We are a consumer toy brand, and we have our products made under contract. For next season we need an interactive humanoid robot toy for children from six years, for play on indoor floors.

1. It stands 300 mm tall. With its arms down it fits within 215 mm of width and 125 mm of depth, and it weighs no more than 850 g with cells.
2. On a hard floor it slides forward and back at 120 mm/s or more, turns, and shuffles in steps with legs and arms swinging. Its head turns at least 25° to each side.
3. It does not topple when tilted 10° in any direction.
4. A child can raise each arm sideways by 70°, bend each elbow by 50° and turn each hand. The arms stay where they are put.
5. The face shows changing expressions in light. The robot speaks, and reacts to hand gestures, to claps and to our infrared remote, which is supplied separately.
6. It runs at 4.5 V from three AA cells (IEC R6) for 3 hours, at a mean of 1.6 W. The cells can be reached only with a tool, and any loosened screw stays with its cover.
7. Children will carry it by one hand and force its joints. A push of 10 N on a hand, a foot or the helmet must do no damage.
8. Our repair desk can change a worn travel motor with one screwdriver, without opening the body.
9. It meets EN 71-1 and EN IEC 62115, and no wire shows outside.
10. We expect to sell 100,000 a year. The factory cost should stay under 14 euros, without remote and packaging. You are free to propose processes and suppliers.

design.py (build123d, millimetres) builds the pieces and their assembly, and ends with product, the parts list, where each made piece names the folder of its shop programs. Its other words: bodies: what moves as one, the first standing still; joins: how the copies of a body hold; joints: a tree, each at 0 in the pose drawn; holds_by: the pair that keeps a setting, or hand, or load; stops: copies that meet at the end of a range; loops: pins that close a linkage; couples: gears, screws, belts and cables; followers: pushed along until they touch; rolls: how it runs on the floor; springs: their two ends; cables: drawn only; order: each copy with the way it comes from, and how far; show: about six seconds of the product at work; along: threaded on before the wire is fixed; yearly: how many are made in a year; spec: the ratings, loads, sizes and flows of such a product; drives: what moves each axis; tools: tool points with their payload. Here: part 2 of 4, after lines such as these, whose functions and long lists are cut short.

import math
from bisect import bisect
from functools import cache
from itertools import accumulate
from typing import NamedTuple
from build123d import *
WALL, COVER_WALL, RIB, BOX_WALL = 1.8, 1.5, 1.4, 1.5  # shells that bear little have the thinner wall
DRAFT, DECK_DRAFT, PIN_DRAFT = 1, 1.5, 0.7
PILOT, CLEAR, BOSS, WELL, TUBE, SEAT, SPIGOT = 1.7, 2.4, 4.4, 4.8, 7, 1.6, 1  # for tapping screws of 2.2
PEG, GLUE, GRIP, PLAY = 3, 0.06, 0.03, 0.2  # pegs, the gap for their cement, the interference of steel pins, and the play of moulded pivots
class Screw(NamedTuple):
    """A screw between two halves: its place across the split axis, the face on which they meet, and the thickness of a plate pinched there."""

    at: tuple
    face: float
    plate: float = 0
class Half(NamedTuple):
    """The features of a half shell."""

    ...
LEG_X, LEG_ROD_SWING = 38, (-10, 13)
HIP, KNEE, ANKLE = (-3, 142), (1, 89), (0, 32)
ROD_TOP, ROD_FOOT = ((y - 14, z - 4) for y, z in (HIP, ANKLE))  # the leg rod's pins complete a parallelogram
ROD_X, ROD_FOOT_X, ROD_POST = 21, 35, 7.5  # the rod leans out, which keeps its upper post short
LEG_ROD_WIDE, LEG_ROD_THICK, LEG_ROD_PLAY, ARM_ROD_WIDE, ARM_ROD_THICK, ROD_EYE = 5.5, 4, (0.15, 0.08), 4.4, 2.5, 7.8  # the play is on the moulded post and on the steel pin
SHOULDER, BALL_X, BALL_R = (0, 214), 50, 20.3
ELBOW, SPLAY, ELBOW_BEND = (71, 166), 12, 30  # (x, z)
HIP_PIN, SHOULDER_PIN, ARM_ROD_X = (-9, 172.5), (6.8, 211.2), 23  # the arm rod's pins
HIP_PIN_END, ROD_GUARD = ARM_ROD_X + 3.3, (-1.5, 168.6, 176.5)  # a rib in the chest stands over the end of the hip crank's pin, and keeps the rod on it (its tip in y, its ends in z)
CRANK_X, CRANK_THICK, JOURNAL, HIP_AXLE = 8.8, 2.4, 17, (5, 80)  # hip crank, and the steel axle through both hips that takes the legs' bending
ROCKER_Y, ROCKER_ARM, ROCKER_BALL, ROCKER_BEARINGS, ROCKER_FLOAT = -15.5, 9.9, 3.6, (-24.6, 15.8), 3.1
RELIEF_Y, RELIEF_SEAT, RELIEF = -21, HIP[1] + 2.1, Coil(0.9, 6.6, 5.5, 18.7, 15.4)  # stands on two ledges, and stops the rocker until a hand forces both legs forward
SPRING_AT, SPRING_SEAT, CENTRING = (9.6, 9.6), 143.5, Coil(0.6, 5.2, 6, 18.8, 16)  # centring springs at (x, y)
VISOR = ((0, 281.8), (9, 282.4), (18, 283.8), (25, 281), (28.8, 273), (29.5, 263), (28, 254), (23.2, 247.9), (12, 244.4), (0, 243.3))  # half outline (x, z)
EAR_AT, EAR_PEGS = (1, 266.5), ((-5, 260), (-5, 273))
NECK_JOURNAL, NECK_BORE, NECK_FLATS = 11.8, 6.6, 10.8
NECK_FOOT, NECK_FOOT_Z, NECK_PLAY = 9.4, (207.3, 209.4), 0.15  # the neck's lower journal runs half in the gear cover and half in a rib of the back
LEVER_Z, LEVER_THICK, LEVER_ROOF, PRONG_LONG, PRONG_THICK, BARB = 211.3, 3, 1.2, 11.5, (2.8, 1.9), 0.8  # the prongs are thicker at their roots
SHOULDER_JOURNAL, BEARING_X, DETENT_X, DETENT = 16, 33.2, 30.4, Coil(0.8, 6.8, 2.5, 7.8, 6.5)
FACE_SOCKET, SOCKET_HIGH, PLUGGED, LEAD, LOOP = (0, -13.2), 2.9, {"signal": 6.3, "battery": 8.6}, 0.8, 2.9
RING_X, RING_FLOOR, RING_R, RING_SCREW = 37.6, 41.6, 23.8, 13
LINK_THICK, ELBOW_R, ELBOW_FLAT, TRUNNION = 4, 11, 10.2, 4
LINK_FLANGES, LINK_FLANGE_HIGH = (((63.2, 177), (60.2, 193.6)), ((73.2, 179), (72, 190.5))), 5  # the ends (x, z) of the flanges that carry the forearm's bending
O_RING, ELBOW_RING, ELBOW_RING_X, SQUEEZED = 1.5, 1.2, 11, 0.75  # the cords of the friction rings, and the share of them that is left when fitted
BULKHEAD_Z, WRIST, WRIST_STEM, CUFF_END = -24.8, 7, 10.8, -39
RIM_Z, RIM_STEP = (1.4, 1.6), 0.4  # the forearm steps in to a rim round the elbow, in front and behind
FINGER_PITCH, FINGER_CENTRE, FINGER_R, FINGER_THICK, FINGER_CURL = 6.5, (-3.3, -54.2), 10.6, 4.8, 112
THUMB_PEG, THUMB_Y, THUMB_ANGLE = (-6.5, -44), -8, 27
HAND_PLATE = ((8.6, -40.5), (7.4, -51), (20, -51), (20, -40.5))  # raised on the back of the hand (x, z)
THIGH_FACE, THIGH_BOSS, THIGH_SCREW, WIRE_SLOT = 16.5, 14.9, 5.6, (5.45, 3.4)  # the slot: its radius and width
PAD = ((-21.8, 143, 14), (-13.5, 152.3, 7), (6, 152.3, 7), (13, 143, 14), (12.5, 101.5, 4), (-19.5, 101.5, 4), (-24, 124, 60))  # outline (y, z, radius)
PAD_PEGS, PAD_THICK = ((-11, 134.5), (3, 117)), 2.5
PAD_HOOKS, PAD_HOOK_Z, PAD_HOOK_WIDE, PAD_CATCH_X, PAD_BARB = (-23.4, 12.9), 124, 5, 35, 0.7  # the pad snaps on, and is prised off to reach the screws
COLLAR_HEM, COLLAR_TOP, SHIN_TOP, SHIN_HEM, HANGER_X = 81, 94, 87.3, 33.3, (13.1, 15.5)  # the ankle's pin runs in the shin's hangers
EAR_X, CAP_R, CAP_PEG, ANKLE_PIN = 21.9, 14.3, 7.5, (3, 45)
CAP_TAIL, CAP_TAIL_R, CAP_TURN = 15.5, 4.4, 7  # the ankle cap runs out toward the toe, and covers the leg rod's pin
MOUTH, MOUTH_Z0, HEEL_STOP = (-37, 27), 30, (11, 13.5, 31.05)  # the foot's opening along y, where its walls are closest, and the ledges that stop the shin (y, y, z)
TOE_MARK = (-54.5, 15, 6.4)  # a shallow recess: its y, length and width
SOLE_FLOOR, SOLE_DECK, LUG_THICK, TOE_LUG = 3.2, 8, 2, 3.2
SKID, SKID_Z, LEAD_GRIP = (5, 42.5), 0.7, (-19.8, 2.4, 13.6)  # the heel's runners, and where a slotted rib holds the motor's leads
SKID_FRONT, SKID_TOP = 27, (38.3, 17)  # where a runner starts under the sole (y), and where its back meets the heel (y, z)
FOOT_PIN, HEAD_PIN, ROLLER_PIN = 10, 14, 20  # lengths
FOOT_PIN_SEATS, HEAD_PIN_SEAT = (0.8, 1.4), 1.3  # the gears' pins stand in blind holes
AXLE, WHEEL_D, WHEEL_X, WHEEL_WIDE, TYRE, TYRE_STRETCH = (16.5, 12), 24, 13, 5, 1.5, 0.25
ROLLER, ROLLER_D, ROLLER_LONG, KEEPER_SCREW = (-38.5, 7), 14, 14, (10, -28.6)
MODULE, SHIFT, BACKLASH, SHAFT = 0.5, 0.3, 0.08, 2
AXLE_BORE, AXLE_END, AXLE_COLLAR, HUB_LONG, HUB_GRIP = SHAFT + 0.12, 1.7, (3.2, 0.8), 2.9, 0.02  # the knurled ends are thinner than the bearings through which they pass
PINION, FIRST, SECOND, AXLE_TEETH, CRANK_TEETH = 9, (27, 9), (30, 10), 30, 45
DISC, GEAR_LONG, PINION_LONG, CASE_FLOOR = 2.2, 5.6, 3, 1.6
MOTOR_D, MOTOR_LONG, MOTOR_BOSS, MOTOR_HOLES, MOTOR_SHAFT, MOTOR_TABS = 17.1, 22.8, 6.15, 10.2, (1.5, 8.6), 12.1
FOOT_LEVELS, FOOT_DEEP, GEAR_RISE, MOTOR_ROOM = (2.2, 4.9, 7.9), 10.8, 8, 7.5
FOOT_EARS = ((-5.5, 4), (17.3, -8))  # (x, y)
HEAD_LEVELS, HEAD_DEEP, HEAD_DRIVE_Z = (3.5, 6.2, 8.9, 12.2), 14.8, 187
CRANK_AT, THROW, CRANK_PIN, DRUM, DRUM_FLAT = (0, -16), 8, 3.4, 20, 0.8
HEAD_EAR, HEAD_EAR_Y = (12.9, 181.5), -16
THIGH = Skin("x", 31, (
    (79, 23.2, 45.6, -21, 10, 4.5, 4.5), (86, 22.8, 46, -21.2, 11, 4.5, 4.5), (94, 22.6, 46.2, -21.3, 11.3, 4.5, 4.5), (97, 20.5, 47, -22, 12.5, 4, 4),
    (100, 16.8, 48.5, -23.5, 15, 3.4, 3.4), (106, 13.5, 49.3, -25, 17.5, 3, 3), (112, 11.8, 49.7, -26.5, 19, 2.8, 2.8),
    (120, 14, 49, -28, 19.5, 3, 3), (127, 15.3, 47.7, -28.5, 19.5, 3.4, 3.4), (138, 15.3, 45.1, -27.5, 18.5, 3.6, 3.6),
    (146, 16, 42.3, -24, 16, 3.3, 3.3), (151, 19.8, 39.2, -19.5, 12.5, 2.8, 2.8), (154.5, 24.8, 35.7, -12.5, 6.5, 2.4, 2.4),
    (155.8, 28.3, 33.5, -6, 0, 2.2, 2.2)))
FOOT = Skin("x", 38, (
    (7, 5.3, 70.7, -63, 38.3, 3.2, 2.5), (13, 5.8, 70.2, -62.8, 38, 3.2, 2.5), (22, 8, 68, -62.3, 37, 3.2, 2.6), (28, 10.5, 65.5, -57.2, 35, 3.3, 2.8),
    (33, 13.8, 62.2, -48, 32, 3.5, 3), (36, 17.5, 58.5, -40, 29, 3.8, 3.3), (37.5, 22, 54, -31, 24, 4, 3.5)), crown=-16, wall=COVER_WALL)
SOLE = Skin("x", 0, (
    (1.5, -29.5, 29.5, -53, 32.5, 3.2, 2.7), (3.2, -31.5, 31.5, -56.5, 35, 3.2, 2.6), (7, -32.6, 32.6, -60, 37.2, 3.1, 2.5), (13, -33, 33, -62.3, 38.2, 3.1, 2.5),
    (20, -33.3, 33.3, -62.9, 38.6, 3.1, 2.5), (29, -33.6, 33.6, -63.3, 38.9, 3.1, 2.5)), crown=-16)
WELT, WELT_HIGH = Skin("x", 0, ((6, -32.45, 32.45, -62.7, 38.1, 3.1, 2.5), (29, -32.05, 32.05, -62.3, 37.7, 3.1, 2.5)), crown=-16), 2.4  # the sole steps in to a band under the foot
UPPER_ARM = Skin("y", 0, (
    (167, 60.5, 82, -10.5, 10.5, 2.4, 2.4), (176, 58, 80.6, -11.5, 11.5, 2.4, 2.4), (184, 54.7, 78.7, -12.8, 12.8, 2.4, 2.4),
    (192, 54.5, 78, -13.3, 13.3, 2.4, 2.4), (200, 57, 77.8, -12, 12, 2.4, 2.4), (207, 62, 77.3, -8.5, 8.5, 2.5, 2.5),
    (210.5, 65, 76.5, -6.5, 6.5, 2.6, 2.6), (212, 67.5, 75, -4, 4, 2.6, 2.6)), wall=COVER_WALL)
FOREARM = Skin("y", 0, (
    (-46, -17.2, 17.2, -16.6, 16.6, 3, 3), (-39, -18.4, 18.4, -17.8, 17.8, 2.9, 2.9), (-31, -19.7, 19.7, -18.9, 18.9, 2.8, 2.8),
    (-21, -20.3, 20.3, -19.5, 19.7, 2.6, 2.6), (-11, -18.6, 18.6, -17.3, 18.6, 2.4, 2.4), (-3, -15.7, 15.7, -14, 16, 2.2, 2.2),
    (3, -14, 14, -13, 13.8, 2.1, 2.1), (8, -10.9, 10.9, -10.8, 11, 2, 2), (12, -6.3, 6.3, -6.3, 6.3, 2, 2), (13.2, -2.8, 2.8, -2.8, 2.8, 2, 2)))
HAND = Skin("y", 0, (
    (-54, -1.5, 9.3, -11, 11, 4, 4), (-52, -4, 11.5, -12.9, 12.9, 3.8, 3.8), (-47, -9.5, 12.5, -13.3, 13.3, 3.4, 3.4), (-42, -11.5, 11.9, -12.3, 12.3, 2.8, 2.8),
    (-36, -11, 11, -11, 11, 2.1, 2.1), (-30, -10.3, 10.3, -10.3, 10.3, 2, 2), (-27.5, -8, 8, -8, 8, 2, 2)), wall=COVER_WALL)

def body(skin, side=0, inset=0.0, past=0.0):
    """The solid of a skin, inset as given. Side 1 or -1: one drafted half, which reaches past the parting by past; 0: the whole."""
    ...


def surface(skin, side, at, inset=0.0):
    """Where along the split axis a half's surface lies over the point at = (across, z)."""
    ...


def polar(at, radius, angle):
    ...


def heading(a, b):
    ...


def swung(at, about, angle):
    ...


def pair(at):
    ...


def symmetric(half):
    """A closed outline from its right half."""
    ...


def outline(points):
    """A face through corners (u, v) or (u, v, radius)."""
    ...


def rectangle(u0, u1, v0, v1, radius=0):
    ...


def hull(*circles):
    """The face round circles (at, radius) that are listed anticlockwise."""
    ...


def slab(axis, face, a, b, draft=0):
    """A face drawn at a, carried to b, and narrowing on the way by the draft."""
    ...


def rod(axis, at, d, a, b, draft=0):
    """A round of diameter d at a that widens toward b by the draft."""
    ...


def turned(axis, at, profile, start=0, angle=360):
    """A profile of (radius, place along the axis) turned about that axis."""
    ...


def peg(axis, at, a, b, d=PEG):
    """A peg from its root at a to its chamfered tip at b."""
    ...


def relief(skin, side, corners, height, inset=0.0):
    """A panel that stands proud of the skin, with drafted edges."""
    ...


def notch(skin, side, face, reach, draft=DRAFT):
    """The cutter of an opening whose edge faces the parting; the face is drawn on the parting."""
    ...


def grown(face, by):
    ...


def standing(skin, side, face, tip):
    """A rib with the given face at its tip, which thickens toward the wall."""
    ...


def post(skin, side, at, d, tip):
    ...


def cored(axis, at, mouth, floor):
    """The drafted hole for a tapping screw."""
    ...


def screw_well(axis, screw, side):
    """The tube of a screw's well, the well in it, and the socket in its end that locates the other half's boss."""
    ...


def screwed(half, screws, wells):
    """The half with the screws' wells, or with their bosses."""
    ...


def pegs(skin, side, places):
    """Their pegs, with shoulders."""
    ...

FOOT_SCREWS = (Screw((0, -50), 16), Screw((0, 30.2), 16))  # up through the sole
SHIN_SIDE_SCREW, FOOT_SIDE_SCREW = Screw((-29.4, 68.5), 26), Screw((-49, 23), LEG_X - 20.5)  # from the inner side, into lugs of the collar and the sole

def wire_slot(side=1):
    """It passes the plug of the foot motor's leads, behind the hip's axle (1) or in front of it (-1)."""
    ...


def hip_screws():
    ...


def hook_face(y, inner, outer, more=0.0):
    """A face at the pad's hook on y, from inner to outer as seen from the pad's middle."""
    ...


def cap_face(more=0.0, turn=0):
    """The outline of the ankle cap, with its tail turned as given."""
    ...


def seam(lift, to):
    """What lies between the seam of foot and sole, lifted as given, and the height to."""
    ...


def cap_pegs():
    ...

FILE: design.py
def foot_mouth(more=0.0):
    """The opening for the shin, between the ears; in front of them it is wider, where the shin leans in."""
    wide, (front, rear) = EAR_X + 0.3 + more, MOUTH
    half = [(wide + 0.8, front - 0.3 - more, 11), (wide + 0.8, -17.2), (wide, -15.5), (wide, rear + 0.3 + more, 11)]
    return slab("z", Pos(LEG_X, 0) * outline(symmetric(half)), MOUTH_Z0 + 0.3 / math.tan(math.radians(DRAFT)), MOUTH_Z0, DRAFT)


def cap_pocket(side, more=0.0):
    """The pocket for an ankle cap, with the holes for its pegs and for the pins of the ankle and the leg rod."""
    x, face = lambda h: LEG_X + side * h, EAR_X + WALL - more
    return [slab("x", cap_face(0.2 + 26 * math.tan(math.radians(2)) + more), x(face + 26), x(face), 2),
            *(rod("x", at, ANKLE_PIN[0] + 0.05 + 2 * more, x(HANGER_X[1] + PLAY - 0.1), x(face + 1)) for at in (ANKLE, ROD_FOOT)),
            *(rod("x", at, PEG + 2 * more, x(EAR_X - 0.5), x(face + 1)) for at in cap_pegs())]


def foot_side_well():
    return screw_well("x", FOOT_SIDE_SCREW, -1)[1]


def motor_notches():
    """The motor's end passes up under either ear."""
    at = foot_train()[0]
    return [slab("x", hull((at, MOTOR_D / 2 + 0.6), ((at[0], 0), MOTOR_D / 2 + 1)), LEG_X + s * (EAR_X - 1), LEG_X + s * (EAR_X + WALL + 0.1)) for s in (1, -1)]


@cache
def make_left_foot():
    ((y, z), face, _), (stop_y0, stop_y1, stop_z), (mark_y, long, wide) = FOOT_SIDE_SCREW, HEEL_STOP, TOE_MARK
    lean = math.tan(math.radians(DRAFT))
    rim = CAP_R + 0.5 + RIB
    backing = hull((ANKLE, rim), ((ANKLE[0], 60), rim + 0.6), ((-CAP_TAIL, 60), rim - CAP_R + CAP_TAIL_R + 0.6), (polar(ANKLE, CAP_TAIL, 180 + CAP_TURN), rim - CAP_R + CAP_TAIL_R))
    ribs = [*(rod("z", (LEG_X + x, y), BOSS, level, 45, DRAFT) for (x, y), level, _ in FOOT_SCREWS), slab("z", rectangle(0, face + 0.3, y - 3.9, y + 3.9), z + 0.3 / lean, z - 3.6, DRAFT)]
    ears, bosses = [], []
    for s in (1, -1):
        x = lambda h: LEG_X + s * h
        ears.append(slab("x", cap_face(-0.1), x(EAR_X + WALL), x(EAR_X - 0.5)))
        ribs.append(slab("x", backing, x(EAR_X - 2), x(40)) & slab("y", outline([(x(EAR_X - 20 * lean), MOUTH_Z0 + 20), (x(EAR_X + 20 * lean), MOUTH_Z0 - 20), (x(40), 0), (x(40), 60)]), -40, 40))
        bosses += [slab("x", hull((at, r), ((at[0], MOUTH_Z0), r + 0.06)), x(reach), x(EAR_X + 0.6)) for at, r, reach in ((ANKLE, 3.3, HANGER_X[1] + PLAY), (ROD_FOOT, 3, EAR_X - 3.6))]
        bosses.append(slab("z", rectangle(x(HANGER_X[0]), x(EAR_X + 0.6), stop_y0, stop_y1), stop_z, stop_z - 5.4, DRAFT))
    with BuildPart() as foot:
        add([body(FOOT), *ears])
        add(body(FOOT, 0, FOOT.wall).cut(*ribs), mode=Mode.SUBTRACT)
        add([slab("x", seam(0.05, -2), 0, 80), foot_mouth()], mode=Mode.SUBTRACT)
        add([*bosses, *(rod("z", (LEG_X + x, y), BOSS, level, level + 8, DRAFT) for (x, y), level, _ in FOOT_SCREWS)])
        add([*cap_pocket(1), *cap_pocket(-1), *motor_notches(), foot_side_well(), *(cored("z", (LEG_X + x, y), level, level + 12) for (x, y), level, _ in FOOT_SCREWS)], mode=Mode.SUBTRACT)
        add(slab("z", hull(*(((LEG_X + s * (long - wide) / 2, mark_y), wide / 2 + 0.2) for s in (-1, 1))), 40, 22, DRAFT) - body(FOOT, 0, 0.4), mode=Mode.SUBTRACT)
    return foot.part


def foot_train():
    """The shafts of a foot's drive: motor, first gear, second gear, axle."""
    second = polar(AXLE, MODULE * (SECOND[1] + AXLE_TEETH) / 2, 180 - GEAR_RISE)
    first = polar(second, MODULE * (FIRST[1] + SECOND[0]) / 2, 180)
    return polar(first, MODULE * (PINION + FIRST[0]) / 2, 180), first, second, AXLE


def pad_ribs():
    return [[(-16, z + 2, 1), (-4, z, 6), (9, z + 2, 1), (9, z + 7.5, 1), (-4, z + 5.5, 6), (-16, z + 7.5, 1)] for z in (105, 116.5, 128, 139)]


def pad_hook(y):
    """An arm at the pad's rim with a barb that faces out: 30 degrees to go on, 60 to come off."""
    way, root = math.copysign(1, y), surface(THIGH, 1, (y, PAD_HOOK_Z), -PAD_THICK) - 0.5
    barb = PAD_BARB + 0.15
    profile = [(-0.2, root), (0, PAD_CATCH_X), (barb, PAD_CATCH_X - 0.5), (barb + 0.02, PAD_CATCH_X - 0.9), (-0.15, PAD_CATCH_X - 2.7), (-1.1, PAD_CATCH_X - 2.7), (-1.65, root)]
    return (slab("z", outline([(x, y + way * out) for out, x in profile]), PAD_HOOK_Z - 4, PAD_HOOK_Z + 4)
            & slab("x", hook_face(y, -3, 2), root + 0.1, PAD_CATCH_X - 3, PIN_DRAFT))


@cache
def make_left_thigh_pad():
    with BuildPart() as pad:
        add(body(THIGH, 1, -PAD_THICK - 0.15))
        add([relief(THIGH, 1, rib, 1.1, -PAD_THICK - 0.15) for rib in pad_ribs()])
        add(slab("x", outline(PAD), THIGH.mid + 1, THIGH.mid + 25, DRAFT), mode=Mode.INTERSECT)
        add(body(THIGH, 1, -0.15, 0.5), mode=Mode.SUBTRACT)
        add([*pegs(THIGH, 1, PAD_PEGS), *map(pad_hook, PAD_HOOKS)])
    return pad.part


@cache
def make_ankle_cap():
    with BuildPart() as cap:
        with BuildSketch(Plane.XZ):
            Polygon((0, 0), (CAP_R - 0.1, 0), (CAP_R - 0.1, 1.1), (11.6, 2.4), (10.6, 2.4), (10.1, 1.8), (8, 1.8), (7.2, 2.9), (0, 2.9), align=None)
        revolve(axis=Axis.Z)
        extrude(hull(((0, 0), CAP_R), ((-CAP_TAIL, 0), CAP_TAIL_R)), 1, (0, 0, 1))
        add([peg("z", (0, s * CAP_PEG), 0, -WALL + 0.15, PEG - GLUE) for s in (1, -1)])
    return cap.part


def screw_lug(axis, at, hole, root):
    """A drafted lug that rises from root to a screw along the axis."""
    lean = (hole - root) * math.tan(math.radians(DRAFT)) - 0.04
    thick = slab("z", Rot(0, 0, 90 * (axis == "y")) * rectangle(-LUG_THICK / 2 - lean, LUG_THICK / 2 + lean, -8, 8), root, hole + 4, DRAFT)
    return Pos(*at) * (thick & slab(axis, outline([(-3.5, root), (3.5, root), (3, hole + 2.9, 2.6), (-3, hole + 2.9, 2.6)]), -3, 3))


def sole_windows():
    """The openings for the wheels, the gear case and the roller."""
    near, far, (y, _) = WHEEL_X - 0.6, WHEEL_X + WHEEL_WIDE + 0.6, AXLE
    faces = (rectangle(-far, -near, y - 9.2, y + 9.2, 0.5), outline([(-0.5, 0.5), (near + 0.4, 0.5), (near + 0.4, y - 9.2), (far, y - 9.2), (far, y + 9.2), (-0.5, y + 9.2)]),
             rectangle(-ROLLER_LONG / 2 - 0.4, ROLLER_LONG / 2 + 0.4, ROLLER[0] - 6.6, ROLLER[0] + 6.6, 0.5))
    return [slab("z", face, 7.5, 0.5, DRAFT) for face in faces]


def sole_bosses():
    return (*FOOT_EARS, *pair(KEEPER_SCREW))


def sole_wells():
    """The tubes for the foot's screws, the wells in them, and the sockets for the foot's bosses."""
    return zip(*(screw_well("z", screw, -1) for screw in FOOT_SCREWS))


def toe_lug_holes():
    at, face, _ = FOOT_SIDE_SCREW
    return [rod("x", at, PILOT, s * (LEG_X - face + 0.5), s * (LEG_X - face - TOE_LUG - 0.5)) for s in (1, -1)]


def runner_face():
    """A runner from the side: a ramp under the sole, a round tip, and a back that leans on the heel."""
    y = SKID[1]
    return outline([(SKID_FRONT, 1.7), (y, SKID_Z - 0.1, 4), (y + 2.5, SKID_Z + 1.8, 1.5), SKID_TOP, (SKID_FRONT, SKID_TOP[1])])


@cache
def make_sole():
    grooves = [((0, -62), 90, 6, 19), *(((s * x, y), 90 + s * angle, wide, top) for s in (1, -1) for x, y, angle, wide, top in (
        (12.5, -61, 8, 6, 18.5), (21.5, -57.5, 28, 4.4, 17), (27.5, -51, 52, 3.6, 14.5), (31, -42, 72, 3.6, 11), (32.5, -31, 86, 3.6, 9), (33, -19, 90, 3.6, 8.3),
        (32.5, -6, 94, 3.6, 8.3), (30.5, 7, 102, 3.6, 9), (24, 25, 122, 3.6, 11.5), (9, 36, 160, 4.4, 13.5)))]
    tread = Compound([Pos(*at) * Rot(0, 0, angle) * slab("z", rectangle(-9, 6, -wide / 2, wide / 2), 0, top, 2) for at, angle, wide, top in grooves])
    with BuildPart() as sole:
        add(body(SOLE))
        add(tread - body(SOLE, 0, 0.7), mode=Mode.SUBTRACT)
        for x, y in pair(SKID):  # ramped runners catch the robot when it rocks back on its wheels
            add(slab("x", runner_face(), x - 2, x + 2) & slab("z", rectangle(x - 1.5, x + 1.5, SKID_FRONT - 2, y + 5), SKID_TOP[1] + 1, 0, DRAFT))
        add(slab("x", seam(-WELT_HIGH, 28), -40, 40) - body(WELT), mode=Mode.SUBTRACT)
        add((slab("x", seam(0, 40), -40, 40), body(SOLE, 0, SOLE_FLOOR - SOLE.rows[0][0])), mode=Mode.SUBTRACT)
        floor = SOLE_FLOOR - 0.5
        add([rod("z", at, BOSS + PLAY, SOLE_DECK, floor, DRAFT) for at in sole_bosses()])
        add([slab("z", rectangle(s * 7.5, s * 11.7, ROLLER[0] - 3, ROLLER[0] + 3), floor, SOLE_DECK, DRAFT) for s in (1, -1)])
        (motor_y, motor_z), (grip_x, grip_y, grip_z) = foot_train()[0], LEAD_GRIP
        add(slab("z", rectangle(5, FOOT_DEEP - 0.3, motor_y - RIB / 2, motor_y + RIB / 2), floor, motor_z - MOTOR_ROOM - RIB, DRAFT))  # the gear case rests on it
        add(slab("z", rectangle(grip_x - 0.8, grip_x + 0.8, grip_y - 3, grip_y + 3), floor, grip_z + 2.4, PIN_DRAFT))
        add(slab("z", rectangle(grip_x - 2, grip_x + 2, grip_y - LEAD / 2 - 0.07, grip_y + LEAD / 2 + 0.07), grip_z + 2.5, grip_z - 1.2, PIN_DRAFT), mode=Mode.SUBTRACT)
        (y, z), face, _ = FOOT_SIDE_SCREW
        tubes, wells, sockets = sole_wells()
        lugs = [slab("z", grown(rectangle(x - TOE_LUG, x, y - 2.6, y + 2.6), z * math.tan(math.radians(PIN_DRAFT)) - 0.06), 0, z + 2.4, PIN_DRAFT) for x in (LEG_X - face, face - LEG_X + TOE_LUG)]
        add([rib & body(SOLE, 0, 0.8) for rib in (*tubes, *lugs)])  # one of the lugs serves in each foot
        add([*wells, *sum(sockets, []), *toe_lug_holes()], mode=Mode.SUBTRACT)
        add([rod("z", at, PILOT, SOLE_FLOOR - 0.7, SOLE_DECK + 1) for at in sole_bosses()], mode=Mode.SUBTRACT)
        add(slab("x", hull((ROLLER, SHAFT / 2 + 0.02), ((ROLLER[0], 10), SHAFT / 2 + 0.15)), -10.2, 10.2), mode=Mode.SUBTRACT)
        add(sole_windows(), mode=Mode.SUBTRACT)
    return sole.part


def make_roller_keeper():
    with BuildPart() as keeper:
        with BuildSketch():
            with Locations((0, ROLLER[0] + 4.4)):
                RectangleRounded(25.6, 16.8, 2)
            with Locations((0, ROLLER[0] - 0.4)):
                Rectangle(ROLLER_LONG + 1.2, ROLLER_D + 2, mode=Mode.SUBTRACT)
            with Locations(*pair(KEEPER_SCREW)):
                Circle(CLEAR / 2, mode=Mode.SUBTRACT)
        extrude(amount=SEAT)
    return keeper.part

def spoked(d, wide, bore, hub):
    """The section of a wheel: rim, web in the middle, and hub."""
    half = [(bore / 2, wide / 2 - 0.3), (bore / 2 + 0.3, wide / 2), (hub / 2, wide / 2), (hub / 2 + wide / 50, 0.75), (d / 2 - 1.4 - wide / 50, 0.75), (d / 2 - 1.4, wide / 2),
            (d / 2 - 0.4, wide / 2), (d / 2 - wide / 110, wide / 2 - 0.4)]
    return outline([*half, (d / 2, 0), *((r, -h) for r, h in reversed(half))])


def make_roller():
    with BuildPart() as roller:
        with BuildSketch(Plane.XZ):
            add(spoked(ROLLER_D, ROLLER_LONG, SHAFT + 0.1, 4.6))
        revolve(axis=Axis.Z)
    return roller.part


def make_wheel():
    with BuildPart() as wheel:
        with BuildSketch(Plane.XZ):
            add(spoked(WHEEL_D - 2 * TYRE, WHEEL_WIDE, AXLE_END - HUB_GRIP, 5.2))
            rim = WHEEL_D / 2 - TYRE
            add(outline([(rim - 0.2, -0.8), (rim + 0.3, 0), (rim - 0.2, 0.8)]))  # a ridge that bites into the tyre
        revolve(axis=Axis.Z)
    return wheel.part


def make_tyre():
    with BuildPart() as tyre:
        with BuildSketch(Plane.XZ):
            add(outline([(WHEEL_D / 2 - TYRE - TYRE_STRETCH, -WHEEL_WIDE / 2), (WHEEL_D / 2, -WHEEL_WIDE / 2, 0.7), (WHEEL_D / 2, WHEEL_WIDE / 2, 0.7), (WHEEL_D / 2 - TYRE - TYRE_STRETCH, WHEEL_WIDE / 2)]))
        revolve(axis=Axis.Z)
    return tyre.part


def axle_profile():
    """(radius, place along it): thin ends with a shoulder for each wheel, and a collar on which the gear's hub stops."""
    r, end, (collar, thick), hub = SHAFT / 2, AXLE_END / 2, AXLE_COLLAR, FOOT_LEVELS[2] - HUB_LONG
    half = [(r, WHEEL_X), (end, WHEEL_X + 0.15), (end, WHEEL_X + WHEEL_WIDE - 0.3), (end - 0.25, WHEEL_X + WHEEL_WIDE), (0, WHEEL_X + WHEEL_WIDE)]
    return [*((radius, -h) for radius, h in reversed(half)), (r, hub - thick), (collar / 2, hub - thick), (collar / 2, hub), (r, hub), *half]


def make_axle():
    return lathed(axle_profile())


def link_face(long, wide, bores):
    with BuildSketch() as sketch:
        SlotCenterPoint((long / 2, 0), (0, 0), wide)
        for x, bore in zip((0, long), bores):
            with Locations((x, 0)):
                Circle(ROD_EYE / 2)
                Circle(bore / 2, mode=Mode.SUBTRACT)
    return sketch.face()


def leg_rod_line(lift, beyond):
    """The rod's side line (along, across), level at its eyes."""
    long, lean = math.dist(ROD_TOP, ROD_FOOT), ROD_FOOT_X - ROD_X
    return [(-beyond, lift), (5, lift), (long - 16, lean + lift), (long + beyond, lean + lift)]


def make_leg_rod():
    with BuildPart() as link:
        add(slab("y", outline([*leg_rod_line(0, 5), *reversed(leg_rod_line(LEG_ROD_THICK, 5))]), -5, 5))
        add(slab("z", link_face(math.dist(ROD_TOP, ROD_FOOT), LEG_ROD_WIDE, (BOSS + LEG_ROD_PLAY[0], ANKLE_PIN[0] + LEG_ROD_PLAY[1])), -1, 20), mode=Mode.INTERSECT)
    return link.part


def make_arm_rod():
    with BuildPart() as link:
        extrude(link_face(math.dist(HIP_PIN, SHOULDER_PIN), ARM_ROD_WIDE, [BOSS + PLAY] * 2), ARM_ROD_THICK, (0, 0, 1))
    return link.part


@cache
def make_left_hip_crank():
    face, seat_y = CRANK_X + CRANK_THICK, SPRING_AT[1]
    with BuildPart() as crank:
        with BuildSketch(Plane.YZ.offset(CRANK_X)):
            add(hull((HIP, JOURNAL / 2 + 1.2), (HIP_PIN, 3.8)))
            add(outline([(ROCKER_Y - 2.6, HIP[1] + 4, 1), (ROCKER_Y - 2.6, HIP[1] - 4.4, 1.2), (HIP[0] - 3, HIP[1] - 6.8), (HIP[0] - 3, HIP[1] + 4.6)]))
            add(outline([(HIP[0], HIP[1] - 4), (seat_y + 3.2, SPRING_SEAT - 3, 1), (seat_y + 3.2, SPRING_SEAT), (HIP[0], SPRING_SEAT)]))
            add(outline([(seat_y - 1.1, SPRING_SEAT), (seat_y + 1.1, SPRING_SEAT), (seat_y + 0.8, SPRING_SEAT + 2.6), (seat_y - 0.8, SPRING_SEAT + 2.6)]))
            add(hull(((ROCKER_Y + 1, HIP[1]), ROCKER_BALL / 2 + 0.08), ((ROCKER_Y - 4, HIP[1]), ROCKER_BALL / 2 + 0.08)), mode=Mode.SUBTRACT)
        extrude(amount=CRANK_THICK)
        add(turned("x", HIP, [(0, face), (JOURNAL / 2 + 0.02, face), (JOURNAL / 2 - 0.05, THIGH_FACE - 0.3), (JOURNAL / 2 - 0.35, THIGH_FACE), (0, THIGH_FACE)]))
        add(turned("x", HIP_PIN, [(0, face), (3.2, face), (2.95, ARM_ROD_X - PLAY), (BOSS / 2, ARM_ROD_X - PLAY), (BOSS / 2 - 0.05, HIP_PIN_END - 0.3), (BOSS / 2 - 0.35, HIP_PIN_END), (0, HIP_PIN_END)]))
        foot = polar(HIP, 14.6, heading(HIP, HIP_PIN))  # a rib keeps the pin square
        add(slab("x", hull((foot, 1.15), (HIP_PIN, 1.15)), face, face + 5, DRAFT))
        add(hip_crank_holes(), mode=Mode.SUBTRACT)
    return crank.part


def hip_crank_holes():
    r, fork = HIP_AXLE[0] / 2 + 0.05, lambda more: hull(((ROCKER_Y + 1, HIP[1]), ROCKER_BALL / 2 + more), ((ROCKER_Y - 4, HIP[1]), ROCKER_BALL / 2 + more))
    return [*(slab("x", wire_slot(s), CRANK_X - 0.5, THIGH_FACE + 0.1, PIN_DRAFT) for s in (1, -1)), rod("x", HIP_PIN, 2.2, HIP_PIN_END - 1.4, CRANK_X - 0.5, 1.5),
            turned("x", HIP, [(0, CRANK_X - 0.1), (r + 0.45, CRANK_X - 0.1), (r + 0.03, CRANK_X + 0.5), (r - 0.02, THIGH_FACE + 0.1), (0, THIGH_FACE + 0.1)]),
            slab("x", fork(0.68), CRANK_X - 0.1, CRANK_X + 0.55, 45),  # leads the rocker's ball in
            *(rod("x", at, PILOT, CRANK_X - 0.5, THIGH_FACE + 0.1) for at in hip_screws())]


def rocker_arch(lift):
    """A line (y, z) along the rocker's arch over the hip's axle, lifted from its middle as given."""
    span, rise = 8, 6.1
    return [(HIP[0] + s * (u + 0.55 * lift), v) for s in (-1, 1) for u, v in ((span, min(lift, 0)), (span - 0.8, lift), (3.4, rise + lift))[::-s]]


def make_rocker():
    (front, rear), seat = ROCKER_BEARINGS, RELIEF_SEAT - HIP[1]
    with BuildPart() as rocker:
        add(turned("y", (0, 0), [(0, front - 1.4), (1.6, front - 1.35), (2, front - 1), (2, ROCKER_Y + 4), (1.9, rear - 0.3), (1.5, rear - 0.25), (1.5, rear + 1.75), (0, rear + 1.8)]))
        add(slab("x", outline([*rocker_arch(1.6), *reversed(rocker_arch(-1.6))]), -2.05, 2.05))
        add(slab("x", outline([*rocker_arch(-1.6), (HIP[0] + 7.2, -5), (HIP[0] - 7.2, -5)]), -3, 3), mode=Mode.SUBTRACT)
        add(turned("x", (ROCKER_Y, 0), [(0, -ROCKER_ARM), (1.15, -ROCKER_ARM), (1.9, -2.2), (1.9, 2.2), (1.15, ROCKER_ARM), (0, ROCKER_ARM)]))
        add(slab("z", rectangle(-1.4, 1.4, front + 0.3, RELIEF_Y + RELIEF.outer / 2, 0.5), 0.5, seat))
        add(slab("z", hull(((0, RELIEF_Y - 0.9), 1.1), ((0, RELIEF_Y + 0.9), 1.1)), seat, seat + 3, 5))
        with Locations(*((s * ROCKER_ARM, ROCKER_Y, 0) for s in (1, -1))):
            Sphere(ROCKER_BALL / 2)
    return rocker.part


# ---------------------------------------------------------------- gearboxes
def toothed(teeth, shift):
    """An involute wheel of 20 degrees with a tooth on +x."""
    pitch, pressure = MODULE * teeth / 2, math.radians(20)
    base, root, tip = pitch * math.cos(pressure), pitch - MODULE * (1.25 - shift), pitch + MODULE * (1 + shift - 0.12 * (shift > 0))
    involute = lambda r: math.tan(a := math.acos(min(base / r, 1))) - a
    half = lambda r: math.degrees((MODULE * (math.pi / 2 + 2 * shift * math.tan(pressure)) - BACKLASH / 2) / (2 * pitch) + involute(pitch) - involute(r))
    start, edges = max(base, root), []
    flank = (start, start + 0.45 * (tip - start), tip)
    for k in range(teeth):
        at = lambda r, way, k=k: polar((0, 0), r, 360 * k / teeth + way * half(r))
        edges += [Edge.make_three_point_arc(*(at(r, way) for r in flank)) for way in (-1, 1)]
        edges += [Edge.make_line(at(tip, -1), at(tip, 1)), Edge.make_line(at(root, 1), at(root, -1, k + 1))]
        edges += [Edge.make_line(at(root, way), at(start, way)) for way in (-1, 1) if start > root]
    return Face(Wire(edges))


def compound_gear(teeth):
    with BuildPart() as gear:
        extrude(toothed(teeth[0], -SHIFT), DISC, (0, 0, 1))
        extrude(Pos(0, 0, DISC) * toothed(teeth[1], SHIFT), GEAR_LONG - DISC, (0, 0, 1))
        Cylinder((SHAFT + 0.1) / 2, 3 * GEAR_LONG, mode=Mode.SUBTRACT)
    return gear.part


@cache
def make_first_gear():
    return compound_gear(FIRST)


@cache
def make_second_gear():
    return compound_gear(SECOND)


@cache
def make_axle_gear():
    with BuildPart() as gear:
        extrude(toothed(AXLE_TEETH, -SHIFT), DISC, (0, 0, 1))
        with Locations((0, 0, -HUB_LONG)):
            Cylinder(1.9, HUB_LONG, align=(Align.CENTER, Align.CENTER, Align.MIN))
        Cylinder((SHAFT - GRIP) / 2, 3 * GEAR_LONG, mode=Mode.SUBTRACT)
    return gear.part


def crank_gear_pocket():
    return turned("z", (0, 0), [(0, -1), (DRUM / 2 - 1.4, -1), (DRUM / 2 - 1.6, 6), (2.8, 6), (2.6, 0), (1.6, 0), (1.3, 0.3), (1.3, 2.9), (1.1, 6), (0, 6)])


def make_crank_gear():
    top, tip = 7.6, LEVER_Z + LEVER_THICK - 0.6 - HEAD_DRIVE_Z - HEAD_LEVELS[3]
    with BuildPart() as gear:
        extrude(toothed(CRANK_TEETH, -SHIFT), DISC, (0, 0, 1))
        add(rod("z", (0, 0), DRUM - PLAY, top, DISC, DRAFT))
        add(rod("z", (0, -THROW), CRANK_PIN, tip, top, DRAFT))
        add(slab("z", rectangle(-DRUM, DRUM_FLAT - DRUM / 2 + 0.04, -8, 8), top, top - 3.4, DRAFT), mode=Mode.SUBTRACT)  # the flat that frees the centre switch
        add(crank_gear_pocket(), mode=Mode.SUBTRACT)
    return gear.part


def foot_case_lugs():
    motor, first, second, _ = foot_train()
    return (2, second[1] + 11.2), (motor[0] - 10.3, motor[1])


def foot_case_face(wall):
    motor, _, second, axle = foot_train()
    return hull((axle, 8.4 + wall), (second, 8.4 + wall), (motor, MOTOR_ROOM + wall))


def foot_case_outline():
    motor, first, second, _ = foot_train()
    with BuildSketch() as sketch:
        add(foot_case_face(RIB))
        add([hull((lug, 2.5), (root, 4)) for lug, root in zip(foot_case_lugs(), ((2, second[1] + 5), (motor[0] - 4, motor[1])))])
    return sketch.face()


def slotted_ear(at, root):
    """A level ear from the face x = root, with a slot for the screw at at."""
    (x, y), way = at, math.copysign(1, at[0] - root)
    lean = abs(x - root) * math.tan(math.radians(DRAFT))
    ear = slab("x", rectangle(y - 3.6, y + 3.6, SOLE_DECK - lean + 0.04, SOLE_DECK + SEAT + lean - 0.04), root, x + way * 3, DRAFT)
    return ear - slab("z", hull(((x, y), CLEAR / 2), ((x + way * 5, y), CLEAR / 2 + 0.15)), SOLE_DECK - 1, SOLE_DECK + 3)


def foot_case_room():
    _, first, second, axle = foot_train()
    levels = ((first, FOOT_LEVELS[0]), (second, FOOT_LEVELS[1]), (axle, FOOT_LEVELS[2] - HUB_LONG - AXLE_COLLAR[1] - 0.2))
    bosses = [rod("x", at, 3.8 + 0.6 * (at == axle), level - 0.1, 0, DRAFT) for at, level in levels]
    return slab("x", foot_case_face(0), FOOT_DEEP + 0.5, CASE_FLOOR, DRAFT).cut(*bosses)


def axle_bore():
    """It bears next to the wheel, and widens from there."""
    r = AXLE_BORE / 2
    return turned("x", AXLE, [(0, -WHEEL_X), (r, -WHEEL_X), (r, 4 - WHEEL_X), (r + 0.2, 4.5), (0, 4.5)])


def foot_case_holes():
    motor, first, second, _ = foot_train()
    return [rod("x", motor, MOTOR_BOSS + 0.05, -0.1, 2), *(rod("x", (motor[0], motor[1] + s * MOTOR_HOLES / 2), 2.2, -0.1, 2) for s in (1, -1)),
            *(rod("x", at, SHAFT - GRIP, seat, 6) for at, seat in zip((first, second), FOOT_PIN_SEATS)), axle_bore(), *(cored("x", at, FOOT_DEEP, 1.2) for at in foot_case_lugs())]


@cache
def make_foot_gear_case():
    with BuildPart() as case:
        add(slab("x", foot_case_outline(), FOOT_DEEP, 0, DRAFT))
        add(rod("x", AXLE, 4.6, PLAY - WHEEL_X, 0, DRAFT))
        add(slotted_ear(FOOT_EARS[0], 0))
        add(foot_case_room(), mode=Mode.SUBTRACT)
        add(foot_case_holes(), mode=Mode.SUBTRACT)
    return case.part


@cache
def make_foot_gear_cover():
    _, first, second, axle = foot_train()
    face = FOOT_DEEP + BOX_WALL
    with BuildPart() as cover:
        add(slab("x", foot_case_outline(), FOOT_DEEP, face))
        add([rod("x", at, 3.8, level + GEAR_LONG + 0.1, FOOT_DEEP, DRAFT) for at, level in zip((first, second), FOOT_LEVELS)])
        add(rod("x", axle, 4.6, face, WHEEL_X - PLAY))
        add(rod("x", axle, 4.6, FOOT_DEEP - 0.4, FOOT_DEEP, DRAFT))  # keeps the axle gear's gate off the cover
        add(slotted_ear(FOOT_EARS[1], face))
        add([rod("x", at, SHAFT + 0.1, 0, seat + FOOT_PIN + 0.05) for at, seat in zip((first, second), FOOT_PIN_SEATS)], mode=Mode.SUBTRACT)
        add(rod("x", axle, AXLE_BORE, 0, 15), mode=Mode.SUBTRACT)
        add([rod("x", at, CLEAR, 0, 15) for at in foot_case_lugs()], mode=Mode.SUBTRACT)
    return cover.part


def head_train():
    """The shafts of the neck's drive: motor, first gear, two second gears, crank gear. The gears lie on an arc round the crank."""
    reach = MODULE * (SECOND[1] + CRANK_TEETH) / 2
    step = lambda teeth: 2 * math.degrees(math.asin(MODULE * teeth / 4 / reach))
    third = polar(CRANK_AT, reach, -16.5)
    second = swung(third, CRANK_AT, step(SECOND[1] + SECOND[0]))
    first = swung(second, CRANK_AT, step(FIRST[1] + SECOND[0]))
    return (0, first[1] - math.sqrt((MODULE * (PINION + FIRST[0]) / 2) ** 2 - first[0] ** 2)), first, second, third, CRANK_AT


def head_case_lugs():
    return polar(CRANK_AT, 15, 150), polar(head_train()[2], 11.2, 70)


def head_case_face(wall):
    _, first, second, third, crank = head_train()
    return hull((crank, 12.2 + wall), (third, 8.4 + wall), (second, 8.4 + wall), (first, 7.7 + wall))


def head_case_outline():
    with BuildSketch() as sketch:
        add(head_case_face(RIB))
        add([hull((lug, 2.5), (root, 4)) for lug, root in zip(head_case_lugs(), (polar(CRANK_AT, 8.5, 150), polar(head_train()[2], 5, 70)))])
    return sketch.face()


def head_case_room():
    _, *shafts, crank = head_train()
    bosses = [rod("z", at, 3.8, level - 0.1, 0, DRAFT) for at, level in zip(shafts, HEAD_LEVELS)]
    seat = HEAD_LEVELS[3] - 0.05
    pivot = turned("z", crank, [(0, 0), (2.1, 0), (1.85, seat), (1.25, seat), (1.25, seat + 2.4), (1, seat + 2.65), (0, seat + 2.65)])
    return slab("z", head_case_face(0), HEAD_DEEP + 0.5, CASE_FLOOR, DRAFT).cut(*bosses, pivot)


def head_case_holes():
    motor, *shafts, _ = head_train()
    return [rod("z", motor, MOTOR_BOSS + 0.05, -0.1, 2), *(rod("z", at, 2.2, -0.1, 2) for at in pair((MOTOR_HOLES / 2, motor[1]))),
            *(rod("z", at, SHAFT - GRIP, HEAD_PIN_SEAT, 10) for at in shafts), *(cored("z", at, HEAD_DEEP, 1.2) for at in head_case_lugs())]


def make_neck_gear_case():
    x, z = HEAD_EAR[0], HEAD_EAR[1] - HEAD_DRIVE_Z
    lean = (HEAD_DEEP - z) * math.tan(math.radians(DRAFT)) - 0.04
    with BuildPart() as case:
        add(slab("z", head_case_outline(), HEAD_DEEP, 0, DRAFT))
        add([slab("z", rectangle(s * (x - 3.7), s * (x + 3.7), HEAD_EAR_Y - lean, HEAD_EAR_Y + SEAT + lean), HEAD_DEEP, z - 3, DRAFT) for s in (1, -1)])
        add([slab("y", hull(((s * x, z), CLEAR / 2), ((s * x, z - 5), CLEAR / 2 + 0.15)), HEAD_EAR_Y - 1, HEAD_EAR_Y + 3) for s in (1, -1)], mode=Mode.SUBTRACT)
        add(head_case_room(), mode=Mode.SUBTRACT)
        add(head_case_holes(), mode=Mode.SUBTRACT)
    return case.part


CENTRE_SWITCH = (-16.8, -11, 3.6, 3.4)  # its ends along x, its width and its height


def make_neck_gear_cover():
    _, *shafts, crank = head_train()
    face, (x0, x1, wide, _) = HEAD_DEEP + BOX_WALL, CENTRE_SWITCH
    frame = rectangle(x0 - 1.1, x1 - 1, crank[1] - wide / 2 - 1.1, crank[1] + wide / 2 + 1.1)
    with BuildPart() as cover:
        add(slab("z", head_case_outline(), HEAD_DEEP, face))
        add(slab("z", frame, HEAD_DEEP, face + 1.4))
        add([rod("z", at, 3.8, level + GEAR_LONG + 0.1, HEAD_DEEP, DRAFT) for at, level in zip(shafts, HEAD_LEVELS)])
        add(slab("z", rectangle(x0, x1, crank[1] - wide / 2, crank[1] + wide / 2), face, face + 2), mode=Mode.SUBTRACT)
        top = NECK_FOOT_Z[1] - HEAD_DRIVE_Z  # the front half of the neck's lower bearing
        add((rod("z", (0, 0), NECK_FOOT + 3.6, top, HEAD_DEEP, DRAFT) & slab("z", rectangle(-9, 9, -9, 0), HEAD_DEEP, top, DRAFT)) - rod("z", (0, 0), NECK_FOOT + NECK_PLAY + 0.02, top, HEAD_DEEP, -PIN_DRAFT))
        add([rod("z", crank, DRUM + PLAY, HEAD_DEEP - 0.1, top + 1, PIN_DRAFT), *(rod("z", at, SHAFT + 0.1, 0, HEAD_PIN_SEAT + HEAD_PIN + 0.05) for at in shafts), *(rod("z", at, CLEAR, 0, 20) for at in head_case_lugs())], mode=Mode.SUBTRACT)
    return cover.part


def make_neck_lever():
    """A channel for the crank's pin, and two prongs on the neck's flats, which spread and let the head click round at about 35 mN m."""
    grip, slot, leg, far = NECK_FLATS / 2 - 0.03, CRANK_PIN / 2 + 0.11, 3.9, CRANK_AT[1] - THROW - 2.6
    root, tip = (grip + thick for thick in PRONG_THICK)
    with BuildPart() as lever:
        with BuildSketch():
            add(outline([(slot, -5.3), (leg, -5.3), (leg, -PRONG_LONG, 0.65), (grip, -PRONG_LONG, 0.65), (grip, 2.75), (grip - BARB, 3.9), (grip - BARB, 4.6), (grip + 0.6, 7), (tip, 7, 0.5),
                         (tip, 0), (root, -PRONG_LONG), (root, -PRONG_LONG - 2.5, 2), (leg + 0.3, -PRONG_LONG - 8, 4), (leg + 0.3, far, 1), (slot + 0.5, far), (slot, far + 1.2)]))
            mirror(about=Plane.YZ)
        extrude(amount=LEVER_THICK)
        add(slab("z", rectangle(0.4 - leg, leg - 0.4, far, -5.3), LEVER_THICK, LEVER_THICK + LEVER_ROOF))
        add(rod("z", (0, 0), NECK_JOURNAL + 2 * PLAY, -1, 2 * LEVER_THICK) & slab("z", rectangle(-leg, leg, -9, 0), -1, 2 * LEVER_THICK), mode=Mode.SUBTRACT)
    return lever.part

# ---------------------------------------------------------------- arms
BALL_SCREW = Screw((BALL_X, SHOULDER[1]), -LINK_THICK / 2 - 0.15)
UPPER_ARM_SCREWS = tuple(Screw(at, LINK_THICK / 2 - 0.5, LINK_THICK - 1) for at in ((66.5, 186), (70.5, 196.5)))
FOREARM_SCREWS = (Screw((-10.5, -16), -5), Screw((10.5, -16), -5))
HAND_SCREWS = (Screw((3, -47), 1, 2),)
CRANK_ANGLE = math.degrees(math.atan2(SHOULDER_PIN[1] - SHOULDER[1], SHOULDER_PIN[0] - SHOULDER[0]))


def ring_screws():
    return [(SHOULDER[0] + s * RING_SCREW, SHOULDER[1]) for s in (1, -1)]


def ring_hollows():
    """What lies open toward the torso."""
    back = RING_FLOOR - WALL
    return [turned("x", SHOULDER, [(10.4, RING_X - 1), (RING_R - WALL, RING_X - 1), (RING_R - WALL - 0.1, back), (10.5, back)]),
            turned("x", SHOULDER, [(BOSS / 2, DETENT_X - 1), (6, DETENT_X - 1), (5.8, back), (BOSS / 2 + 0.2, back)]),
            slab("x", outline([(-5, 237.4), (16.5, 242.3, 0.5), (19.4, 226), (-5, 226)]), RING_X - 1, 47.9, DRAFT) - rod("x", SHOULDER, 2 * RING_R - 1.2, RING_X - 2, 49, DRAFT),
            cored("x", SHOULDER, DETENT_X, back + 0.3), *(rod("x", at, CLEAR, back - 1, RING_FLOOR + 0.1) for at in ring_screws())]


def detent_tooth(wide, high, reach):
    """A radial tooth on z = 0 that points up."""
    return slab("x", outline([(-wide / 2, 0), (wide / 2, 0), (wide / 2 - high, high), (high - wide / 2, high)]), 5.5, SHOULDER_JOURNAL / 2 + reach)


@cache
def make_left_shoulder_ring():
    end = BEARING_X - PLAY
    with BuildPart() as ring:
        add(rod("x", SHOULDER, 2 * RING_R - 0.6, 55.6, RING_X, DRAFT))
        add(slab("y", outline([(48.9, 185), (48.9, 202, 30), (51, 213, 25), (55, 222, 15), (55.5, 240), (62, 240), (62, 185)]), -30, 30), mode=Mode.SUBTRACT)
        add(slab("x", outline([(-18, 227), (-13.3, 237.3, 3), (18, 244.6, 1), (23.4, 215), SHOULDER]), RING_X, 49.7, DRAFT))
        add(turned("x", SHOULDER, [(0, RING_X), (SHOULDER_JOURNAL / 2 + 0.04, RING_X), (SHOULDER_JOURNAL / 2 - 0.04, end), (BOSS / 2 + 0.3, end), (BOSS / 2 + 0.3, DETENT_X), (0, DETENT_X)]))
        add(rod("x", SHOULDER, 2 * BALL_R + 0.4, RING_FLOOR, 60, DRAFT), mode=Mode.SUBTRACT)
        add(ring_hollows(), mode=Mode.SUBTRACT)
        add([Plane.YZ.location * Pos(*SHOULDER, end) * Rot(0, 0, CRANK_ANGLE + 45 * k) * detent_tooth(2.4, 0.8, 0.2) for k in range(8)], mode=Mode.SUBTRACT)
    return ring.part


def crank_cup():
    return turned("z", (0, 0), [(0, -3), (4.2, -3), (4.05, DETENT_X + DETENT.fitted - BEARING_X + PLAY), (2.55, DETENT_X + DETENT.fitted - BEARING_X + PLAY), (2.55, 6), (0, 6)])


@cache
def make_shoulder_crank():
    throw, end = math.dist(SHOULDER, SHOULDER_PIN), BEARING_X - PLAY
    seat, tip = ARM_ROD_X + ARM_ROD_THICK + PLAY - end, ARM_ROD_X - PLAY - end
    with BuildPart() as crank:
        add(turned("z", (0, 0), [(0, -2), (9.8, -2), (9.8, 0), (5.7, 0), (5.6, 5), (5.3, 5.3), (0, 5.3)]))
        add([Rot(0, 0, 90 * k) * detent_tooth(2.38, 0.75, -0.2) for k in range(4)])
        add(turned("z", (throw, 0), [(0, -1), (2.8, -1), (2.7, seat), (BOSS / 2, seat), (BOSS / 2, tip), (0, tip)]))
        add([crank_cup(), cored("z", (throw, 0), tip, -1.5)], mode=Mode.SUBTRACT)
    return crank.part


def ball(radius, base):
    """The whole of the shoulder's ball: a dome on a short drum whose flat end lies at base."""
    z = SHOULDER[1]
    with BuildPart() as part:
        with BuildSketch():
            with BuildLine():
                Polyline((BALL_X + radius, 0), (base, 0), (base, radius), (BALL_X, radius))
                CenterArc((BALL_X, 0), radius, 0, 90)
            make_face()
        revolve(axis=Axis.X)
    return Pos(0, 0, z) * part.part


def ball_features(side):
    """The room in a half of the ball, what is open to the outside, and what to the parting."""
    at, face, _ = BALL_SCREW
    y = lambda h: side * h
    room = ball(BALL_R - COVER_WALL, RING_FLOOR) - slab("y", rectangle(30, RING_FLOOR + WALL + 0.4, 180, 250), y(25), y(-25), DRAFT)
    ribs = [slab("y", rectangle(35, 48.4, at[1] - 2.4, at[1] + 2.4), y(22), y(8), DRAFT)]
    slot = slab("y", outline([at, *(polar(at, 40, angle) for angle in (-78, -30, 30, 78))]), y(-1), y(LINK_THICK / 2 + 0.3)) - rod("y", at, 20, -5, 5)
    if side > 0:
        tube, well, socket = screw_well("y", BALL_SCREW, side)
        return room.cut(*ribs, tube, rod("y", at, 9.8, LINK_THICK / 2, 25, DRAFT)), [well], [slot, *socket]
    seat = turned("y", at, [(3.8, face - SPIGOT), (5.2, face - SPIGOT), (5.6, -25), (3.4, -25)])
    return room.cut(*ribs, seat, rod("y", at, BOSS, face, -25, DRAFT)), [], [slot, cored("y", at, face, face - 14)]


def ball_half(side):
    room, outside, inside = ball_features(side)
    with BuildPart() as half:
        add(ball(BALL_R, RING_FLOOR))
        add(slab("y", rectangle(0, 100, 180, 250), 0, -side * 30), mode=Mode.SUBTRACT)
        if side > 0:
            add(rod("y", BALL_SCREW.at, TUBE, BALL_SCREW.face - SPIGOT, 1, DRAFT))
        add(room, mode=Mode.SUBTRACT)
        add([*outside, *inside, rod("x", (side * RING_SCREW, SHOULDER[1]), PILOT, RING_FLOOR - 1, 47)], mode=Mode.SUBTRACT)
    return half.part


@cache
def make_shoulder_ball_front():
    return ball_half(-1)


@cache
def make_shoulder_ball_rear():
    return ball_half(1)


def elbow_place(side=1):
    """The forearm's frame."""
    return Pos(side * ELBOW[0], 0, ELBOW[1]) * Rot(0, -side * SPLAY, 0) * Rot(-ELBOW_BEND, 0, 0)


def elbow_neck():
    return Pos(ELBOW[0], 0, ELBOW[1]) * Rot(0, -SPLAY, 0) * turned("z", (0, 0), [(0, 4), (7.7, 4), (7.7, 12), (5.5, 14), (0, 14.2)])


def elbow_hollow():
    return turned("z", (ELBOW[0], 0), [(0, 150), (7.5, 150), (7.2, 168), (4.5, 172.5), (4.3, 177.5), (0, 177.5)])


@cache
def make_elbow_link():
    at, (upper, lower) = BALL_SCREW.at, (s.at for s in reversed(UPPER_ARM_SCREWS))
    (inner_foot, inner_top), (outer_foot, outer_top) = LINK_FLANGES
    splayed = Pos(ELBOW[0], 0, ELBOW[1]) * Rot(0, -SPLAY, 0)
    with BuildPart() as link:
        with Locations(splayed):
            Sphere(ELBOW_R)
        add([splayed * turned("x", (0, 0), [(0, s * (ELBOW_FLAT + 0.1)), (8, s * (ELBOW_FLAT - 0.2)), (8, s * 15), (0, s * 15)]) for s in (1, -1)], mode=Mode.SUBTRACT)
        add([splayed * peg("x", (0, 0), s * 9, s * 13.1, TRUNNION) for s in (1, -1)])
        add(elbow_neck())
        with BuildSketch(Plane.XZ):
            add(hull((at, 6), ((60.5, 196.5), 4), ((70.5, 202.5), 3.6)))
            add(hull(((60.5, 196.5), 4), (lower, 4.4), (upper, 4.5), ((70.5, 202.5), 3.6)))
            add(outline([inner_foot, outer_foot, outer_top, upper, inner_top]))
            with Locations(at):
                Circle((TUBE + 0.3) / 2, mode=Mode.SUBTRACT)
            with Locations(upper, lower):
                Circle(CLEAR / 2, mode=Mode.SUBTRACT)
        extrude(amount=LINK_THICK / 2, both=True)
        add([slab("y", hull((a, 1.15), (b, 1.15)), 0, s * LINK_FLANGE_HIGH, DRAFT) for a, b in LINK_FLANGES for s in (1, -1)])
        add([rod("y", place, TUBE + 0.3, s * face, s * (LINK_THICK / 2 + 0.1)) for place, face, _ in UPPER_ARM_SCREWS for s in (1, -1)], mode=Mode.SUBTRACT)
        add([elbow_hollow(), slab("z", rectangle(50, 90, -15, 15), 150, 159)], mode=Mode.SUBTRACT)
    return link.part


def upper_arm_half(side):
    hem = Solid.extrude(Pos(0, -side * 1.5, 0) * (Plane.XZ * outline([(52, 170.3), (86, 177.6), (86, 158), (52, 158)])), Vector(0, side * 17, 6.3))
    socket = Pos(BALL_X, 0, SHOULDER[1]) * Rot(90, 0, 0) * Solid.make_sphere(BALL_R + 0.35)
    return screwed(Half(UPPER_ARM, side, outside=(hem,), inside=(socket,)), UPPER_ARM_SCREWS, side > 0)


def forearm_half(side):
    mouth = Rot(ELBOW_BEND, 0, 0) * slab("z", rectangle(-20, 20, -20, 20), 4, 20)
    reach, seat = side * 22, ELBOW_RING_X + 0.65 * ELBOW_RING
    hem = slab("x", outline([(-side * 1.5, -35.3), (side * 7, -35, 14), (reach, -27 if side < 0 else -34), (reach, -52), (-side * 1.5, -52)]), -25, 25)
    rim = (Rot(ELBOW_BEND if side < 0 else -DRAFT, 0, 0) * slab("z", rectangle(-22, 22, -22, 22), RIM_Z[side > 0], 20)) - body(FOREARM, side, RIM_STEP, 0.5)
    half = Half(FOREARM, side, ribs=(standing(FOREARM, side, rectangle(-25, 25, BULKHEAD_Z, BULKHEAD_Z + WALL - 0.2), 0),
                                     *(standing(FOREARM, side, rectangle(s * (ELBOW_FLAT + 0.25), s * 20, -4.2, 6), 0) for s in (1, -1))),
                outside=(hem, rim, mouth) if side < 0 else (hem, rim),
                inside=(rod("x", (0, 0), TRUNNION + 0.15, -13.25, 13.25), rod("x", (0, 0), TRUNNION + 2 * SQUEEZED * ELBOW_RING, -seat, seat),
                        rod("z", (0, 0), WRIST + 0.15, BULKHEAD_Z - 1, BULKHEAD_Z + 3), *([mouth] if side > 0 else [])))
    return screwed(half, FOREARM_SCREWS, side > 0)


CUFF_INSET = WALL + 0.5


def cuff_hollows():
    """The recess for the hand, and the groove that cores out the rim."""
    top, stem = BULKHEAD_Z - 0.4, WRIST_STEM / 2 + 0.15
    return [turned("z", (0, 0), [(0, CUFF_END - 1), (13.6, CUFF_END - 1), (12.2, top - 2), (stem, top - 2), (stem, top + 1), (0, top + 1)]),
            turned("z", (0, 0), [(13.4, top + 1), (15.5, top + 1), (15.2, top - 5.5), (14.1, top - 5.5)])]


@cache
def make_cuff():
    top = BULKHEAD_Z - 0.4
    with BuildPart() as cuff:
        add(body(FOREARM, 0, CUFF_INSET))
        add(slab("x", outline([(-22, CUFF_END + 5), (-6, CUFF_END, 20), (22, CUFF_END), (22, top), (-22, top)]), -25, 25), mode=Mode.INTERSECT)
        add(cuff_hollows(), mode=Mode.SUBTRACT)
    return cuff.part


def thumb_outline(more=0.0):
    return hull(((0, 0), 3.8 + more), ((0, -9.5), 3.2 + more))

def hand_half(side):
    top, seat, flange = BULKHEAD_Z + WALL + 0.1, BULKHEAD_Z - SQUEEZED * O_RING, WRIST / 2 + 0.7
    stem = turned("z", (0, 0), [(0, -29), (WRIST_STEM / 2, -29), (WRIST_STEM / 2, seat - 0.05), (WRIST / 2, seat + 0.03), (WRIST / 2, top - 0.2), (flange, top - 0.17), (flange, top + 1.2), (0, top + 1.9)],
                  0 if side > 0 else 180, 180)
    (x, _), thick = HAND_SCREWS[0].at, HAND_SCREWS[0].plate
    plate = body(HAND, side, -0.6) & notch(HAND, side, outline(HAND_PLATE), 15)
    half = Half(HAND, side, raised=(stem, plate), hollow=(turned("z", (0, 0), [(0, -31), (2, -31), (2, top - 0.5), (0, top)], 270 if side > 0 else 90),),
                inside=(slab("y", rectangle(x - 3.6, x + 3.6, -55, -51), -side, side * (thick / 2 + 0.25)),))
    if side < 0:
        laid = lambda face: Pos(*THUMB_PEG) * Rot(0, 0, -THUMB_ANGLE) * face
        half = half._replace(ribs=(standing(HAND, side, laid(thumb_outline(RIB)), THUMB_Y + WALL), post(HAND, side, THUMB_PEG, 5.4, THUMB_Y + 2.9)),
                             outside=(slab("y", laid(thumb_outline(0.3)), -15, THUMB_Y, DRAFT), rod("y", THUMB_PEG, PEG, THUMB_Y + 3.1, THUMB_Y - 1)))
    return screwed(half, HAND_SCREWS, side > 0)


@cache
def make_thumb():
    with BuildPart() as thumb:
        extrude(thumb_outline(), 4.2, (0, 0, 1))
        fillet(thumb.edges().group_by(Axis.Z)[-1], 2)
        add(peg("z", (0, 0), 0, -2.9, PEG - GLUE))
    return thumb.part


@cache
def make_fingers():
    (cx, cz), inner, half = FINGER_CENTRE, FINGER_R - FINGER_THICK, 2 * FINGER_PITCH
    x, z = HAND_SCREWS[0].at
    with BuildPart() as fingers:
        with BuildSketch(Plane.XY.offset(cz)):
            with BuildLine():
                for k in range(-2, 2):
                    a, b = k * FINGER_PITCH, (k + 1) * FINGER_PITCH
                    ThreePointArc((cx + FINGER_R - 2.2, a + 0.2 * (k == -2)), (cx + FINGER_R, (a + b) / 2), (cx + FINGER_R - 2.2, b - 0.2 * (k == 1)))
                Polyline((cx + FINGER_R - 2.2, half - 0.2), (cx + inner, half), (cx + inner, -half), (cx + FINGER_R - 2.2, 0.2 - half))
            make_face()
        revolve(axis=Axis((cx, 0, cz), (0, 1, 0)), revolution_arc=FINGER_CURL)
        add(screw_lug("y", (x, 0), z, cz - 8) & rod("y", (cx, cz), 2 * FINGER_R - 5, -3, 3).fuse(slab("y", rectangle(x - 5, x + 5, cz, z + 5), -3, 3)))
        add(rod("y", (x, z), CLEAR, -3, 3), mode=Mode.SUBTRACT)
    return fingers.part


# ---------------------------------------------------------------- head
HELMET_SCREWS = (*(Screw(at, -13) for at in pair((13, 289))), *(Screw(at, -17) for at in pair((12, 238.5))))


def visor_plug(size=1.0, taper=0.006):
    """The visor's outline, narrowing toward the inside of the helmet by the taper."""
    middle = (VISOR[0][1] + VISOR[-1][1]) / 2
    edge = lambda y, f: Edge.make_spline([Vector(x * f, y, middle + (z - middle) * f) for x, z in symmetric(VISOR)], periodic=True)
    rims = [edge(y, size * (1 - (y + 30) * taper)) for y in (-45, -16)]
    return Solid.make_loft([Wire([rim.trim(0, 0.5), rim.trim(0.5, 1)]) for rim in rims], True)


def ear_sockets(side):
    """The holes for an ear pod's pegs, each with a flat for the peg's shoulder."""
    return [turned("x", at, [(0, side * 29.7), (PEG / 2, side * 29.7), (PEG / 2, side * 32.8), (2.4, side * 32.8), (2.6, side * 38), (0, side * 38)]) for at in EAR_PEGS]
